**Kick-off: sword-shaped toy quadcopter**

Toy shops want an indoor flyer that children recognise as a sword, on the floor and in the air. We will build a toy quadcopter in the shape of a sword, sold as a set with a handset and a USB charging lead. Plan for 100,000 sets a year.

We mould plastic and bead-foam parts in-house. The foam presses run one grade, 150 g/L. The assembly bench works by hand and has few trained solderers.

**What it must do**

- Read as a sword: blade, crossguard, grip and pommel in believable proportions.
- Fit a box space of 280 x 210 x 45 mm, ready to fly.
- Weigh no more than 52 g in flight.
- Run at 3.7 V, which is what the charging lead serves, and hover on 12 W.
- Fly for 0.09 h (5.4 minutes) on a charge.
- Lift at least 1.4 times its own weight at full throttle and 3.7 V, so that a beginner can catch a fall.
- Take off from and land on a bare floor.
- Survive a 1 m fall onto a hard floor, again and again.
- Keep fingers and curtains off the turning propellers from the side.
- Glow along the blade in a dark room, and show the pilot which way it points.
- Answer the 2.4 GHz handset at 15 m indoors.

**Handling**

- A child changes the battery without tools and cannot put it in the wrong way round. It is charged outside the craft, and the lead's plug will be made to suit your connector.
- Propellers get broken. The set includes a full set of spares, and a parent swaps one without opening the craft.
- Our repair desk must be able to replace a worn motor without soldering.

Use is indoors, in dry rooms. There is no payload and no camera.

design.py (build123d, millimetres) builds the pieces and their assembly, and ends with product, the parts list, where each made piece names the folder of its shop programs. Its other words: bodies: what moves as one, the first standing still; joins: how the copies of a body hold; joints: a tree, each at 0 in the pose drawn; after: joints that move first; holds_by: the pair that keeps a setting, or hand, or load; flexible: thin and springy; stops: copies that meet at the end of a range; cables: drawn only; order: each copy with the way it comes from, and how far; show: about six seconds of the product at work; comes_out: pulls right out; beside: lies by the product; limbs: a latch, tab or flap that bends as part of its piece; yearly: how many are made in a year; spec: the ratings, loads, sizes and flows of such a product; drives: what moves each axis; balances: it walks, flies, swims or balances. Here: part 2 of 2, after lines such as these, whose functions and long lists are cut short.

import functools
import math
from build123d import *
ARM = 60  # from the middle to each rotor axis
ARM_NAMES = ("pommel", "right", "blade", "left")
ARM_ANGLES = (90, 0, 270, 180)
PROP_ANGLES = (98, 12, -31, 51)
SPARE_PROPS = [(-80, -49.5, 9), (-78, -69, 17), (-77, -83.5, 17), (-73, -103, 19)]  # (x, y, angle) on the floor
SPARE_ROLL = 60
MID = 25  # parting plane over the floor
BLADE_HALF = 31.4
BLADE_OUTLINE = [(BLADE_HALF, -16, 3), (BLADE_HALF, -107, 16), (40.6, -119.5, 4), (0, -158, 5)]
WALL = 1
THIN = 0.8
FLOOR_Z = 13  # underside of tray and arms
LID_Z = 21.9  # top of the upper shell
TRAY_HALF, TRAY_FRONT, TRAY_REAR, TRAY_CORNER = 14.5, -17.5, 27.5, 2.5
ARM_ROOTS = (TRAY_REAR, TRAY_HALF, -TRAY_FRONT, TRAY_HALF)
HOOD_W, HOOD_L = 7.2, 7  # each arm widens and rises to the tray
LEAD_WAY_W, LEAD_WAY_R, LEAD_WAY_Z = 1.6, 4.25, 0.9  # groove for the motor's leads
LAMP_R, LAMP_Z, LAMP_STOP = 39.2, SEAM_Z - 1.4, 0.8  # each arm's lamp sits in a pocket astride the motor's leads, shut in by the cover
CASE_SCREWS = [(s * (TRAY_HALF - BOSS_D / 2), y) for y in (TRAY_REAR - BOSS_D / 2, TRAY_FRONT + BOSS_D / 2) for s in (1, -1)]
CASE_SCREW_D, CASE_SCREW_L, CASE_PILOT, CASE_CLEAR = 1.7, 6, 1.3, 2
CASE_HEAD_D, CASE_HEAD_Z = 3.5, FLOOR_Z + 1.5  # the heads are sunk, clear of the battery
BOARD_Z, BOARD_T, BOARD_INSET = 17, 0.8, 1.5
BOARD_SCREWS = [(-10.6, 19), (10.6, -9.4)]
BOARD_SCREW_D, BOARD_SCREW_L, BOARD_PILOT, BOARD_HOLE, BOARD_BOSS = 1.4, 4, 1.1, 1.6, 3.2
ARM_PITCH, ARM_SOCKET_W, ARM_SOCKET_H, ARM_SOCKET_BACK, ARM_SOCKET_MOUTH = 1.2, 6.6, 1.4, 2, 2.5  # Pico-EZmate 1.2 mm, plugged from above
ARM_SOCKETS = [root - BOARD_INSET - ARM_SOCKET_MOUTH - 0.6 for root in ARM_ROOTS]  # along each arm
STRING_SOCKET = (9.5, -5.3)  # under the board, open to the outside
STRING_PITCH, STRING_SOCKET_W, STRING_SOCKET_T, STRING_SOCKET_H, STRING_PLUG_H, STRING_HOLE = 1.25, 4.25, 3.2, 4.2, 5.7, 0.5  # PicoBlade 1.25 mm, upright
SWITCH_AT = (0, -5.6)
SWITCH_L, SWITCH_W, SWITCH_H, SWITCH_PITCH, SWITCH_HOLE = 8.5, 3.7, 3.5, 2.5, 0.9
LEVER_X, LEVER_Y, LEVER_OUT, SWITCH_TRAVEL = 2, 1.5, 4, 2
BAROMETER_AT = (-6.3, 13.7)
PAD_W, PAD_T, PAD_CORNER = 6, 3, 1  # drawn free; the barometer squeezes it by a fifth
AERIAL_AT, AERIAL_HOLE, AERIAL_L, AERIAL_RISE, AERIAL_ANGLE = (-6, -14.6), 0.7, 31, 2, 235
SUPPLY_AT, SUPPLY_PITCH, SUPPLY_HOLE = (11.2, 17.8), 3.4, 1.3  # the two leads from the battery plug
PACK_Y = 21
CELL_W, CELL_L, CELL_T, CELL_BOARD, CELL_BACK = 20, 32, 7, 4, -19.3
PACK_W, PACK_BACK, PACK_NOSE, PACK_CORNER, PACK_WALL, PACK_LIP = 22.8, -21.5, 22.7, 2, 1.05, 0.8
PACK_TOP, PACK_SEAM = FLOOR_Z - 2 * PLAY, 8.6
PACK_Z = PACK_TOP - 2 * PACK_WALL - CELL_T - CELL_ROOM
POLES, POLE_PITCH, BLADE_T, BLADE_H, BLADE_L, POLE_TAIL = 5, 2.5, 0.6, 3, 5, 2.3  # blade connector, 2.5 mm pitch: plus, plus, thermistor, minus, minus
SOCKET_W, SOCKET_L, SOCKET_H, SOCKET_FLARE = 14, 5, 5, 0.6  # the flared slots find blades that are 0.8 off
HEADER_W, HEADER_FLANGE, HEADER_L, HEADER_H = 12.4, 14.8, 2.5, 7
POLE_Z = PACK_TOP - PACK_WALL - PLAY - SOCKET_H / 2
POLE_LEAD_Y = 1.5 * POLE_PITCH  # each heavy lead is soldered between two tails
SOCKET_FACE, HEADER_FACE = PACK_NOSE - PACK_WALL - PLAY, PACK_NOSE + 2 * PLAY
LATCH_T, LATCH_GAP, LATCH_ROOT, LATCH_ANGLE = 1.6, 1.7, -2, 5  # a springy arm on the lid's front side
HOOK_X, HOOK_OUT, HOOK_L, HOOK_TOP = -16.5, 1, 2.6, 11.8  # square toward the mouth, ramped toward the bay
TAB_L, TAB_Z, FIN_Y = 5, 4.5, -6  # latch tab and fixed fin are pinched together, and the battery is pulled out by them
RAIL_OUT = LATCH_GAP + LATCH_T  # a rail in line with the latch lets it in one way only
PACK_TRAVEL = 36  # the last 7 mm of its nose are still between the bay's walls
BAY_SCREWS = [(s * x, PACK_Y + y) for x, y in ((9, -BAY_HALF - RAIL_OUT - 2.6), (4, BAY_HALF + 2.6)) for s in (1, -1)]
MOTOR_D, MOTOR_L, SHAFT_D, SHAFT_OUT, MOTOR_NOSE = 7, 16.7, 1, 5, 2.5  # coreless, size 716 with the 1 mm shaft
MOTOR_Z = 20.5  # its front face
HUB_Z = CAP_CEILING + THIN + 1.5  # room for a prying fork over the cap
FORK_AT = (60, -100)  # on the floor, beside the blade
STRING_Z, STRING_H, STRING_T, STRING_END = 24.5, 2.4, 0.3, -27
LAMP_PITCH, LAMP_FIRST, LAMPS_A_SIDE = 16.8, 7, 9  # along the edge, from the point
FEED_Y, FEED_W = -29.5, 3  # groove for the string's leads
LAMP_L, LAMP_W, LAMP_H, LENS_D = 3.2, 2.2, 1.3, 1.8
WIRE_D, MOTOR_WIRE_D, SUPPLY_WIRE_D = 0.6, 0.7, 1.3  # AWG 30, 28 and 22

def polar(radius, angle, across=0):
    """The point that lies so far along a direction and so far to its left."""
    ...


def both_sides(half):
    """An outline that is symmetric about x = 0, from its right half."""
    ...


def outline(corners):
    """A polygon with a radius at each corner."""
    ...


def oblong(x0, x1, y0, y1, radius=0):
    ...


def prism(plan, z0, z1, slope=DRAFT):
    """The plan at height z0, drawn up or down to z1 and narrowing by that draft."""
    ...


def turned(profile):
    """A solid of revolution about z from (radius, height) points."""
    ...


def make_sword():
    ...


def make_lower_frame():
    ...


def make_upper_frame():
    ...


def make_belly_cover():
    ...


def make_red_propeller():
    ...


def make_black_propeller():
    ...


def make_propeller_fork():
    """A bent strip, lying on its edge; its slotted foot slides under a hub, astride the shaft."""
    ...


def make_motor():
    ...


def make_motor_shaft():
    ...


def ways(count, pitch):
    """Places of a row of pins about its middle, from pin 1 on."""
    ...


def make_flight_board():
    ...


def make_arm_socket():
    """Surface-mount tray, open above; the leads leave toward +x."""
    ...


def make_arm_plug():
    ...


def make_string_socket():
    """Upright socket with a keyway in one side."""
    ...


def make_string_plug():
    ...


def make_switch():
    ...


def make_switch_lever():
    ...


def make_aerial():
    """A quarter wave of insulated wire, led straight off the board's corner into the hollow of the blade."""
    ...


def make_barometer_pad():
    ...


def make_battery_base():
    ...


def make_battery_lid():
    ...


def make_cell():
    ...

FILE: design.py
def pole_tails(x, way):
    """The solder tails behind either half of the battery connector."""
    return [prism(oblong(*sorted((x, x + way * POLE_TAIL)), y - BLADE_T / 2, y + BLADE_T / 2), -0.6, 0.6, 0) for y in ways(POLES, POLE_PITCH)]


def make_battery_socket():
    """Its face is at x = 0."""
    slot = BLADE_T / 2 + 0.05
    side = [(0, slot + SOCKET_FLARE), (-SOCKET_FLARE, slot), (0.5 - SOCKET_L, slot)]
    with BuildPart() as body:
        Box(SOCKET_L, SOCKET_W, SOCKET_H, align=(Align.MAX, Align.CENTER, Align.CENTER))
        with BuildSketch():
            with GridLocations(0, POLE_PITCH, 1, POLES):
                Polygon(*side, *[(x, -y) for x, y in reversed(side)], align=None)
        extrude(amount=SOCKET_H / 2 - 0.4, both=True, mode=Mode.SUBTRACT)
        add(pole_tails(-SOCKET_L, -1))
    return body.part


def make_battery_plug():
    """Blade header with a flange, which drops into the belly cover; its face is at x = 0."""
    with BuildPart() as header:
        with GridLocations(0, POLE_PITCH, 1, POLES):
            Box(BLADE_L, BLADE_T, BLADE_H, align=(Align.MAX, Align.CENTER, Align.CENTER))
        chamfer([e for f in header.faces().group_by(Axis.X)[0] for e in f.edges()], 0.2)
        Box(HEADER_L, HEADER_W, HEADER_H, align=(Align.MIN, Align.CENTER, Align.CENTER))
        with Locations((HEADER_L, 0)):
            Box(HEADER_L - THIN, HEADER_FLANGE, HEADER_H, align=(Align.MAX, Align.CENTER, Align.CENTER))
        add(pole_tails(HEADER_L, 1))
    return header.part


# ---------------------------------------------------------------- Lamps and screws


def make_light_string():
    """The ribbon that carries the edge lamps round the blade."""
    with BuildPart() as ribbon:
        with BuildSketch():
            offset(outline(both_sides(BLADE_OUTLINE)), amount=STRING_T)
            add(outline(both_sides(BLADE_OUTLINE)), mode=Mode.SUBTRACT)
            add(oblong(-50, 50, STRING_END, 0), mode=Mode.SUBTRACT)
        extrude(amount=STRING_H / 2, both=True)
    return ribbon.part


def make_edge_lamp():
    """A chip LED in a bead of resin, shining along +z."""
    with BuildPart() as bead:
        extrude(oblong(-1.1, 1.1, -0.9, 0.9, 0.7), amount=0.6)
        fillet(bead.edges().group_by(Axis.Z)[-1], 0.45)
    return bead.part


def edge_lamp_places():
    with BuildSketch() as blade:
        offset(outline(both_sides(BLADE_OUTLINE)), amount=STRING_T)
        add(oblong(0, 50, -200, STRING_END), mode=Mode.INTERSECT)
    edge = Wire([e for e in blade.edges() if e.center().X > 0.1 and e.center().Y < STRING_END - 0.1])
    way, places = 1 if (edge @ 0).Y < (edge @ 1).Y else -1, []
    for k in range(LAMPS_A_SIDE):
        u = (way < 0) + way * (LAMP_FIRST + k * LAMP_PITCH) / edge.length
        p, t = edge @ u, way * (edge % u)
        places += [Plane((s * p.X, p.Y, STRING_Z), (s * t.X, t.Y, 0), (s * t.Y, -t.X, 0)).location for s in (1, -1)]
    return places


def make_arm_lamp():
    with BuildPart() as lamp:
        Cylinder(LENS_D / 2, 3.2, align=(Align.CENTER, Align.CENTER, Align.MIN))
        fillet(lamp.edges().sort_by(Axis.Z)[-1], 0.8)
        Box(LAMP_L, LAMP_W, LAMP_H, align=(Align.CENTER, Align.CENTER, Align.MIN))
    return lamp.part


def tapping_screw(d, length):
    """Pan head, cross recess, for plastics."""
    head, high = 1.9 * d, 0.83 * d
    with BuildPart() as screw:
        add(turned([(0, -length), (0.1 * d, -length), (d / 2, 0.8 * d - length), (d / 2, 0), (head / 2, 0), (head / 2, 0.58 * high), (0.35 * head, high), (0, high)]))
        with Locations((0, 0, high)):
            for angle in (0, 90):
                Box(d, 0.22 * d, high, rotation=(0, 0, angle), mode=Mode.SUBTRACT)
    return screw.part


def make_case_screw():
    return tapping_screw(CASE_SCREW_D, CASE_SCREW_L)


def make_board_screw():
    return tapping_screw(BOARD_SCREW_D, BOARD_SCREW_L)


def on_arm(k, radius, z, turn=0):
    """The place so far out on arm k, turned with it."""
    return Location((*polar(radius, ARM_ANGLES[k]), z), (0, 0, ARM_ANGLES[k] + turn))


BOARD_TOP = BOARD_Z + BOARD_T
CLOCKWISE, ANTICLOCKWISE = (0, 2), (1, 3)  # arms

if __name__ == "__main__":
    motor, shaft, red, black = make_motor(), make_motor_shaft(), make_red_propeller(), make_black_propeller()
    arm_socket, arm_plug, arm_lamp, edge_lamp = make_arm_socket(), make_arm_plug(), make_arm_lamp(), make_edge_lamp()
    rolled = Pos(0, 0, -(Rot(SPARE_ROLL, 0, 0) * red).bounding_box().min.Z) * Rot(SPARE_ROLL, 0, 0) * red
    case_screw, board_screw = make_case_screw(), make_board_screw()
    switch_place, string_place = (Location((*at, BOARD_Z), (180, 0, 0)) for at in (SWITCH_AT, STRING_SOCKET))
    assembly = Compound(children=[
        Location((0, 0, MID)) * make_sword(),  # Sword-1
        Location() * make_lower_frame(),  # Lower frame-1
        Location() * make_upper_frame(),  # Upper frame-1
        Location((0, PACK_Y, 0)) * make_belly_cover(),  # Belly cover-1
        *[on_arm(k, ARM, MOTOR_Z) * motor for k in CLOCKWISE],  # Clockwise motor
        *[on_arm(k, ARM, MOTOR_Z) * shaft for k in CLOCKWISE],  # Clockwise motor shaft
        *[on_arm(k, ARM, MOTOR_Z) * motor for k in ANTICLOCKWISE],  # Anticlockwise motor
        *[on_arm(k, ARM, MOTOR_Z) * shaft for k in ANTICLOCKWISE],  # Anticlockwise motor shaft
        *[on_arm(k, ARM, HUB_Z, PROP_ANGLES[k] - ARM_ANGLES[k]) * red for k in CLOCKWISE],  # Red propeller
        *[on_arm(k, ARM, HUB_Z, PROP_ANGLES[k] - ARM_ANGLES[k]) * black for k in ANTICLOCKWISE],  # Black propeller
        *[Location((x, y, 0), (0, 0, a)) * lying for (x, y, a), lying in zip(SPARE_PROPS, (rolled, red))],  # Red propeller
        *[Location((x, y, 0), (0, 0, a)) * black for x, y, a in SPARE_PROPS[2:]],  # Black propeller
        Location((*FORK_AT, 0)) * make_propeller_fork(),  # Propeller fork-1
        Location((0, 0, BOARD_Z)) * make_flight_board(),  # Flight board-1
        *[on_arm(k, r, BOARD_TOP) * arm_socket for k, r in enumerate(ARM_SOCKETS)],  # Arm socket
        *[on_arm(k, r, BOARD_TOP) * arm_plug for k, r in enumerate(ARM_SOCKETS)],  # Arm plug
        string_place * make_string_socket(),  # String socket-1
        string_place * make_string_plug(),  # String plug-1
        switch_place * make_switch(),  # Power switch-1
        switch_place * make_switch_lever(),  # Power switch lever-1
        Location((HEADER_FACE, PACK_Y, POLE_Z)) * make_battery_plug(),  # Battery plug-1
        Location((*BAROMETER_AT, LID_Z - THIN - PAD_T)) * make_barometer_pad(),  # Barometer pad-1
        Location((*AERIAL_AT, BOARD_TOP)) * make_aerial(),  # Aerial-1
        Location((0, PACK_Y, 0)) * make_battery_base(),  # Battery base-1
        Location((0, PACK_Y, 0)) * make_battery_lid(),  # Battery lid-1
        Location((CELL_BACK, PACK_Y, PACK_Z + PACK_WALL)) * make_cell(),  # Cell-1
        Location((SOCKET_FACE, PACK_Y, POLE_Z)) * make_battery_socket(),  # Battery socket-1
        Location((0, 0, STRING_Z)) * make_light_string(),  # Light string-1
        *[place * edge_lamp for place in edge_lamp_places()],  # Edge lamp
        *[on_arm(k, LAMP_R, LAMP_Z) * arm_lamp for k in CLOCKWISE],  # Green lamp
        *[on_arm(k, LAMP_R, LAMP_Z) * arm_lamp for k in ANTICLOCKWISE],  # Blue lamp
        *[Location((x, y, BOARD_TOP)) * board_screw for x, y in BOARD_SCREWS],  # Board screw
        *[Location((x, y, FLOOR_Z - THIN), (180, 0, 0)) * board_screw for x, y in BAY_SCREWS],  # Bay screw
        *[Location((x, y, CASE_HEAD_Z), (180, 0, 0)) * case_screw for x, y in CASE_SCREWS],  # Case screw
    ])


# ---------------------------------------------------------------- Wires


def along(k, radius, across, z, out, up):
    """A wire's point on arm k, and its heading outward and upward."""
    return ["frame", [*polar(radius, ARM_ANGLES[k], across), z], [*polar(out, ARM_ANGLES[k]), up]]


PLUG_END, PLUG_Z = ARM_SOCKET_MOUTH - 0.5, BOARD_TOP + 1


def motor_lead(k, side, colour):
    """From the brush cap round the can's rim, up its groove and along the arm's floor to the plug."""
    y, rear, rise, low = side * MOTOR_WIRE_D / 2, MOTOR_Z - MOTOR_L, ARM - LEAD_WAY_R + 0.4, FLOOR_Z + WALL + 0.7
    return {"d": MOTOR_WIRE_D, "finish": f"{colour} plastic", "through": [
        along(k, rise + 4.4, y, rear + 0.4, 0, -1), along(k, rise + 4.4, y, rear - 0.5, 0, -1), along(k, rise + 2.2, y, rear - 2.7, -1, 0), along(k, rise, y, rear - 0.5, 0, 1),
        along(k, rise, y, low - 0.5, 0, 1), along(k, rise - 2.2, y, low + 1.7, -1, 0), along(k, LAMP_R + 5, y, low, -1, 0), along(k, ARM_ROOTS[k] + HOOD_L + 2, y, low, -1, 0),
        along(k, ARM_ROOTS[k] - 1, side * ARM_PITCH / 2, PLUG_Z, -1, 0), along(k, ARM_SOCKETS[k] + PLUG_END, side * ARM_PITCH / 2, PLUG_Z, -1, 0)]}


def lamp_lead(k, side, colour):
    y, z = side * MOTOR_WIRE_D / 2, LAMP_Z + 0.5
    return {"d": WIRE_D, "finish": f"{colour} plastic", "through": [
        along(k, LAMP_R - LAMP_L / 2, y, z, -1, 0), along(k, ARM_ROOTS[k] + HOOD_L + 1, y, z, -1, 0), along(k, ARM_SOCKETS[k] + PLUG_END, side * 1.5 * ARM_PITCH, PLUG_Z, -1, 0)]}


def string_lead(side, colour):
    """From the plug under the tray, through a slack loop in the hollow of the blade, to its edge."""
    (x, y), apart, low, high = STRING_SOCKET, side * STRING_PITCH / 2, BOARD_Z - STRING_PLUG_H, STRING_Z - 0.7
    return {"d": WIRE_D, "finish": f"{colour} plastic", "through": [
        ["frame", [x + apart, y, low], [0, 0, -1]], ["frame", [x + apart, y - 3, low - 2.5], [0, -1, 0]], ["frame", [x + apart, TRAY_FRONT - 2, low + 2.5], [0, -1, 1]],
        ["frame", [x + apart, FEED_Y + 2, high - 2], [0.2, -1, 0.3]], ["frame", [x + 7, FEED_Y - 4 + apart, high], [1, 0, 0]],
        ["frame", [BLADE_HALF - 6, FEED_Y + apart, high], [1, 0, 0]], ["frame", [BLADE_HALF, FEED_Y + apart, high], [1, 0, 0]]]}


def supply_lead(side, colour):
    """From two tails of the battery plug, over its keeper and through the tray's wall, to the board."""
    x, y, end, bend = HEADER_FACE + HEADER_L + POLE_TAIL - 0.8, PACK_Y + side * POLE_LEAD_Y, SUPPLY_AT[1] + side * SUPPLY_PITCH / 2, 4.5
    z = FLOOR_Z + WALL + 1.3
    return {"d": SUPPLY_WIRE_D, "finish": f"{colour} rubber", "through": [
        ["frame", [x, y, POLE_Z], [0, 0, 1]], ["frame", [x, y, z - bend], [0, 0, 1]], ["frame", [x - bend, y, z], [-1, 0, 0]],
        ["frame", [TRAY_HALF - 0.5, end, z], [-1, 0, 0]], ["frame", [SUPPLY_AT[0], end, BOARD_Z - 0.4], [-1, 0, 1]]]}


def cell_lead(side, colour):
    """From the cell's protection board through a notch of the wall to the socket's tails."""
    y = PACK_Y + side * POLE_LEAD_Y
    return {"d": SUPPLY_WIRE_D, "finish": f"{colour} rubber", "through": [
        ["battery", [CELL_BACK + CELL_L, y, POLE_Z], [1, 0, 0]], ["battery", [SOCKET_FACE - SOCKET_L - 0.3, y, POLE_Z], [1, 0, 0]]]}


def thermistor_lead():
    """Through the minus lead's notch, then along behind the wall and down onto the socket's middle tail."""
    x, y, z, bend = SOCKET_FACE - SOCKET_L - 0.7, PACK_Y - POLE_LEAD_Y, POLE_Z + 1.1, 2
    return {"d": WIRE_D, "finish": "yellow rubber", "through": [
        ["battery", [CELL_BACK + CELL_L, y, z], [1, 0, 0]], ["battery", [x - bend, y, z], [1, 0, 0]],
        ["battery", [x, y + bend, z], [0, 1, 0]], ["battery", [x, PACK_Y, z - 0.2], [0, 1, 0]]]}


def copies(name, count, first=1):
    return [f"{name}-{n}" for n in range(first, first + count)]


# Arm by arm: motor, shaft, propeller, lamp.
ROTORS = [(f"{way} motor-{n}", f"{way} motor shaft-{n}", f"{colour} propeller-{n}", f"{lamp} lamp-{n}")
          for n in (1, 2) for way, colour, lamp in (("Clockwise", "Red", "Green"), ("Anticlockwise", "Black", "Blue"))]
SPARES = copies("Red propeller", 2, 3) + copies("Black propeller", 2, 3) + ["Propeller fork-1"]
EDGE_LAMPS = copies("Edge lamp", 2 * LAMPS_A_SIDE)
MOTOR = "coreless motor 7 x 16.7, shaft 1, 3.7 V, fast winding 19000 rpm/V, 0.6 ohm, 1.5 A"
SWITCH = "slide switch SPDT, 8.5 x 3.7, 2 mm travel, lever 4"
STRING = "LED light string, 18 blue LEDs on a flexible ribbon, 3 V 0.15 W"
UP, DOWN = [0, 0, 1], [0, 0, -1]


def rotors_at(turns):
    """Turns of the pommel, right, blade and left rotor, each the way that lifts."""
    return {f"{name} rotor": 360 * n * (-1 if k in CLOCKWISE else 1) for k, (name, n) in enumerate(zip(ARM_NAMES, turns))}


product = {
    "name": "Sword-shaped toy quadcopter",
    "yearly": 100000,
    "pieces": {
        "Sword": {"folder": "sword", "material": "foam", "finish": "#17171a foam"},
        "Lower frame": {"folder": "lower_frame", "material": "PA6", "finish": "black plastic"},
        "Upper frame": {"folder": "upper_frame", "material": "PA6", "finish": "black plastic"},
        "Belly cover": {"folder": "belly_cover", "material": "PA6", "finish": "black plastic"},
        "Red propeller": {"folder": "red_propeller", "material": "PP", "finish": "#ee2a35 plastic"},
        "Black propeller": {"folder": "black_propeller", "material": "PP", "finish": "black plastic"},
        "Battery base": {"folder": "battery_base", "material": "ABS", "finish": "black plastic"},
        "Battery lid": {"folder": "battery_lid", "material": "ABS", "finish": "black plastic"},
        "Flight board": {"folder": "flight_board", "material": "FR4", "finish": "green"},
        "Barometer pad": {"folder": "barometer_pad", "material": "foam", "finish": "grey foam"},
        "Clockwise motor": {"bought": MOTOR + ", clockwise", "material": "steel, nickel plated", "finish": "nickel", "grams": 2.85},
        "Clockwise motor shaft": {"bought": MOTOR + ", clockwise", "material": "stainless steel", "finish": "steel", "grams": 0.15},
        "Anticlockwise motor": {"bought": MOTOR + ", anticlockwise", "material": "steel, nickel plated", "finish": "nickel", "grams": 2.85},
        "Anticlockwise motor shaft": {"bought": MOTOR + ", anticlockwise", "material": "stainless steel", "finish": "steel", "grams": 0.15},
        "Cell": {"bought": "lithium polymer pouch cell 702030, 3.7 V, 300 mAh, 30C, 60C burst, with protection board and thermistor", "material": "cell in aluminium foil", "finish": "aluminium", "grams": 8},
        "Battery socket": {"bought": "blade battery connector socket, 5 pole, 2.5 mm pitch, 7 A a pole", "material": "nylon, brass", "finish": "black plastic", "grams": 0.55},
        "Battery plug": {"bought": "blade battery connector header, 5 pole, 2.5 mm pitch, 7 A a pole", "material": "nylon, brass", "finish": "black plastic", "grams": 0.75},
        "Arm socket": {"bought": "Pico-EZmate connector socket 78171-0004, 4 pole, 1.2 mm pitch, 3 A on two poles", "material": "nylon, brass", "finish": "black plastic", "grams": 0.06},
        "Arm plug": {"bought": "Pico-EZmate connector plug 78172-0004, 4 pole, 1.2 mm pitch, 3 A on two poles", "material": "nylon, brass", "finish": "white plastic", "grams": 0.05},
        "String socket": {"bought": "PicoBlade connector socket 53047-0210, 2 pole, 1.25 mm pitch", "material": "nylon, brass", "finish": "white plastic", "grams": 0.08},
        "String plug": {"bought": "PicoBlade connector plug 51021-0200, 2 pole, 1.25 mm pitch", "material": "nylon, brass", "finish": "white plastic", "grams": 0.04},
        "Power switch": {"bought": SWITCH, "material": "zinc steel", "finish": "zinc steel", "grams": 0.24},
        "Power switch lever": {"bought": SWITCH, "material": "pom", "finish": "black plastic", "grams": 0.04},
        "Aerial": {"bought": "aerial wire, insulated, 31 mm, for 2.4 GHz", "material": "copper wire in pvc", "finish": "white plastic", "grams": 0.03, "flexible": True},
        "Light string": {"bought": STRING, "material": "copper on polyimide", "finish": "black plastic", "grams": 0.45, "flexible": True},
        "Edge lamp": {"bought": STRING, "material": "epoxy", "finish": "#2238ff plastic", "grams": 0.005},
        "Green lamp": {"bought": "LED 1.8 mm, green, 3 V 5 mA, with leads", "material": "epoxy", "finish": "#2be06a plastic", "grams": 0.05},
        "Blue lamp": {"bought": "LED 1.8 mm, blue, 3 V 5 mA, with leads", "material": "epoxy", "finish": "#2238ff plastic", "grams": 0.05},
        "Board screw": {"bought": "TAPPING 1.4x4"},
        "Bay screw": {"bought": "TAPPING 1.4x4"},
        "Case screw": {"bought": "TAPPING 1.7x6"},
        "Propeller fork": {"bought": "propeller prying fork for 1 mm shafts, bent from 6 x 1.2 stainless steel strip", "material": "stainless steel", "finish": "steel", "grams": 2.4},
    },
    "bodies": {
        "frame": ["Lower frame-1"],
        **{f"{name} rotor": [shaft, prop] for name, (_, shaft, prop, _) in zip(ARM_NAMES, ROTORS)},
        "switch lever": ["Power switch lever-1"],
        "battery": ["Battery base-1", "Battery lid-1", "Cell-1", "Battery socket-1"],
    },
    "joins": [
        ["Sword-1", "Upper frame-1", "glue"], ["Light string-1", "Sword-1", "glue"],  # polyolefin hot melt, which EPP takes
        ["Barometer pad-1", "Upper frame-1", "glue"], ["Cell-1", "Battery base-1", "glue"],  # double-sided tape
        ["Upper frame-1", "Lower frame-1", "snap"],
        *[[motor, "Lower frame-1", "press"] for motor, _, _, _ in ROTORS],
        *[[prop, shaft, "press"] for _, shaft, prop, _ in ROTORS],
        *[[part, "Flight board-1", "solder"] for part in copies("Arm socket", 4) + ["String socket-1", "Power switch-1", "Aerial-1"]],
        *[[f"Arm plug-{n}", f"Arm socket-{n}", "press"] for n in range(1, 5)], ["String plug-1", "String socket-1", "press"],  # friction locks that unplug by hand
        ["Battery lid-1", "Battery base-1", "glue"],  # ABS cement
    ],
    "joints": [
        *[{"name": f"{name} rotor", "type": "hinge", "on": "frame", "moves": f"{name} rotor", "at": [*polar(ARM, a), MOTOR_Z], "axis": UP} for name, a in zip(ARM_NAMES, ARM_ANGLES)],
        {"name": "power", "type": "slide", "on": "frame", "moves": "switch lever", "at": [*SWITCH_AT, BOARD_Z - SWITCH_H], "axis": [1, 0, 0], "range": [0, SWITCH_TRAVEL],
         "holds_by": ["Power switch lever-1", "Power switch-1"]},
        {"name": "battery", "type": "slide", "on": "frame", "moves": "battery", "at": [0, PACK_Y, PACK_SEAM], "axis": [-1, 0, 0], "range": [0, PACK_TRAVEL],
         "after": {"latch": LATCH_ANGLE}, "comes_out": True, "holds_by": ["Battery lid-1", "Belly cover-1"]},
    ],
    "limbs": [{"name": "latch", "of": "Battery lid-1", "at": [LATCH_ROOT - 0.6, PACK_Y - PACK_W / 2 - RAIL_OUT + LATCH_T / 2, PACK_SEAM], "axis": DOWN, "range": [0, LATCH_ANGLE],
               "box": [[PACK_BACK - TAB_L - 1, -PACK_W / 2 - RAIL_OUT - HOOK_OUT - 1, TAB_Z - 1], [LATCH_ROOT - 0.6, -PACK_W / 2 - LATCH_GAP / 2, PACK_TOP + 1]]}],
    "stops": [{"joint": "battery", "at": 0, "between": ["Battery base-1", "Belly cover-1"]}],
    # Direct drive: 0.5 mN m per ampere, 0.6 ohm. A propeller lifts 17.5 g at 31,000 rpm on 0.7 mN m, both rising with the square of the speed.
    # Behind 0.08 ohm of cell and supply and 0.05 in each arm, full throttle lifts 23.4 g a rotor at 3.7 V (1.9 A), 27.7 g at 4.2 V and 20.9 g at 3.4 V.
    # The craft flies at 59 g, its centre of mass 1.5 mm toward the point: thrust is 1.6 times its weight at 3.7 V, and in a hover the blade's rotor lifts 15.6 g (0.6 mN m, 1.2 A).
    # The peak is at the board's limit of 3 A; the speed is the motor's without its propeller.
    "drives": [{"joint": f"{name} rotor", "by": [motor, shaft], "rated": 0.0007, "peak": 0.0015, "speed": 70000 * 6} for name, (motor, shaft, _, _) in zip(ARM_NAMES, ROTORS)],
    "balances": True,
    "beside": SPARES,
    # Rails: VBAT 3.7 V, 3.2 A in a hover, 7.5 A at full throttle and 12 A at most, from the cell (9 A, 18 A in bursts) through two blades a pole (14 A) and two leads to J1;
    #   VSYS, the same behind the main transistor Q5, which the power switch SW1 turns on (off, it cuts all four drives);
    #   +2V8, 20 mA from VBAT through the regulator U4, which VSYS wakes, for the radio controller U1, the motion sensor U2 and the barometer U3.
    # Motors, 1.9 A each at full throttle, from VSYS: Q1 to Q4 (5 A) with flywheel diodes, through poles 2 and 3 of the arm sockets J2 to J5 (3 A) and the leads in each arm.
    #   U1 reads each motor's current on its own shunt, R16 to R19, holds it to 3 A, and stops all four if one stays there for 0.3 s; the cell's protection board is the fuse.
    # Arm lamps, 5 mA each, on poles 1 and 4 of those sockets, and the light string, 35 mA, on J6 (red on pole 1, the outer one): from VSYS through resistors, switched by Q6.
    # The battery is charged outside the craft, on the set's USB lead, which reads the cell's thermistor on the socket's middle pole. That lead and the handset are left out.
    # The aerial is soldered to the board. There are no brakes or encoders; the handset's stop command takes the pulses off Q1 to Q4.
    "cables": [
        *[motor_lead(k, side, colour) for k in range(4) for side, colour in zip((-1, 1), ("red", "blue") if k in CLOCKWISE else ("white", "black"))],
        *[lamp_lead(k, side, colour) for k in range(4) for side, colour in ((-1, "red"), (1, "black"))],
        string_lead(-1, "black"), string_lead(1, "red"), supply_lead(-1, "black"), supply_lead(1, "red"),
        cell_lead(-1, "black"), cell_lead(1, "red"), thermistor_lead(),
    ],
    "order": [
        {"put": ["Lower frame-1"]},
        {"group": "bay", "steps": [{"put": ["Belly cover-1"]}, {"put": ["Battery plug-1"], "from": UP, "travel": 12}]},
        {"put": ["@bay"], "from": DOWN, "travel": 18},
        {"put": copies("Bay screw", 4), "from": DOWN, "travel": 18},
        {"group": "board", "steps": [
            {"put": ["Flight board-1"]},
            {"put": copies("Arm socket", 4) + ["Aerial-1"], "from": UP, "travel": 8},
            {"put": ["Power switch-1", "Power switch lever-1", "String socket-1"], "from": DOWN, "travel": 8}]},
        {"put": ["@board"], "from": UP, "travel": 15},  # the battery plug's leads are soldered to it as it goes in
        {"put": copies("Board screw", 2), "from": UP, "travel": 10},
        *[{"put": [motor, shaft, lamp, f"Arm plug-{k + 1}"], "from": UP, "travel": 20} for k, (motor, shaft, _, lamp) in enumerate(ROTORS)],  # one harness an arm
        {"group": "lid", "steps": [{"put": ["Upper frame-1"]}, {"put": ["Barometer pad-1"], "from": DOWN, "travel": 10}]},
        {"put": ["@lid"], "from": UP, "travel": 20},
        {"put": copies("Case screw", 4), "from": DOWN, "travel": 22},
        {"group": "sword", "steps": [{"put": ["Sword-1"]}, {"put": ["Light string-1", *EDGE_LAMPS], "from": DOWN, "travel": 20}]},
        {"put": ["@sword"], "from": UP, "travel": 25},
        {"put": ["String plug-1"], "from": DOWN, "travel": 6},
        {"put": [prop for _, _, prop, _ in ROTORS], "from": UP, "travel": 20},
        {"group": "battery", "steps": [
            {"put": ["Battery base-1"]},
            {"put": ["Cell-1", "Battery socket-1"], "from": UP, "travel": 12},
            {"put": ["Battery lid-1"], "from": UP, "travel": 10}]},
        {"put": ["@battery"], "from": [-1, 0, 0], "travel": 50},
        {"put": SPARES, "from": UP, "travel": 45},
    ],
    "show": [
        {"light": True, "seconds": 0.6},
        {"move": rotors_at((2, 2, 2, 2)), "seconds": 1.2},
        {"move": rotors_at((7, 7, 7, 7)), "seconds": 1.6, "steady": True},
        {"move": rotors_at((12, 11, 10, 11)), "seconds": 1.3, "steady": True},
        {"move": rotors_at((15, 16, 13, 16)), "seconds": 1.3, "steady": True},
    ],
    "spec": {"grams": 52, "volts": 3.7, "watts": 12, "run_hours": 0.09},
}
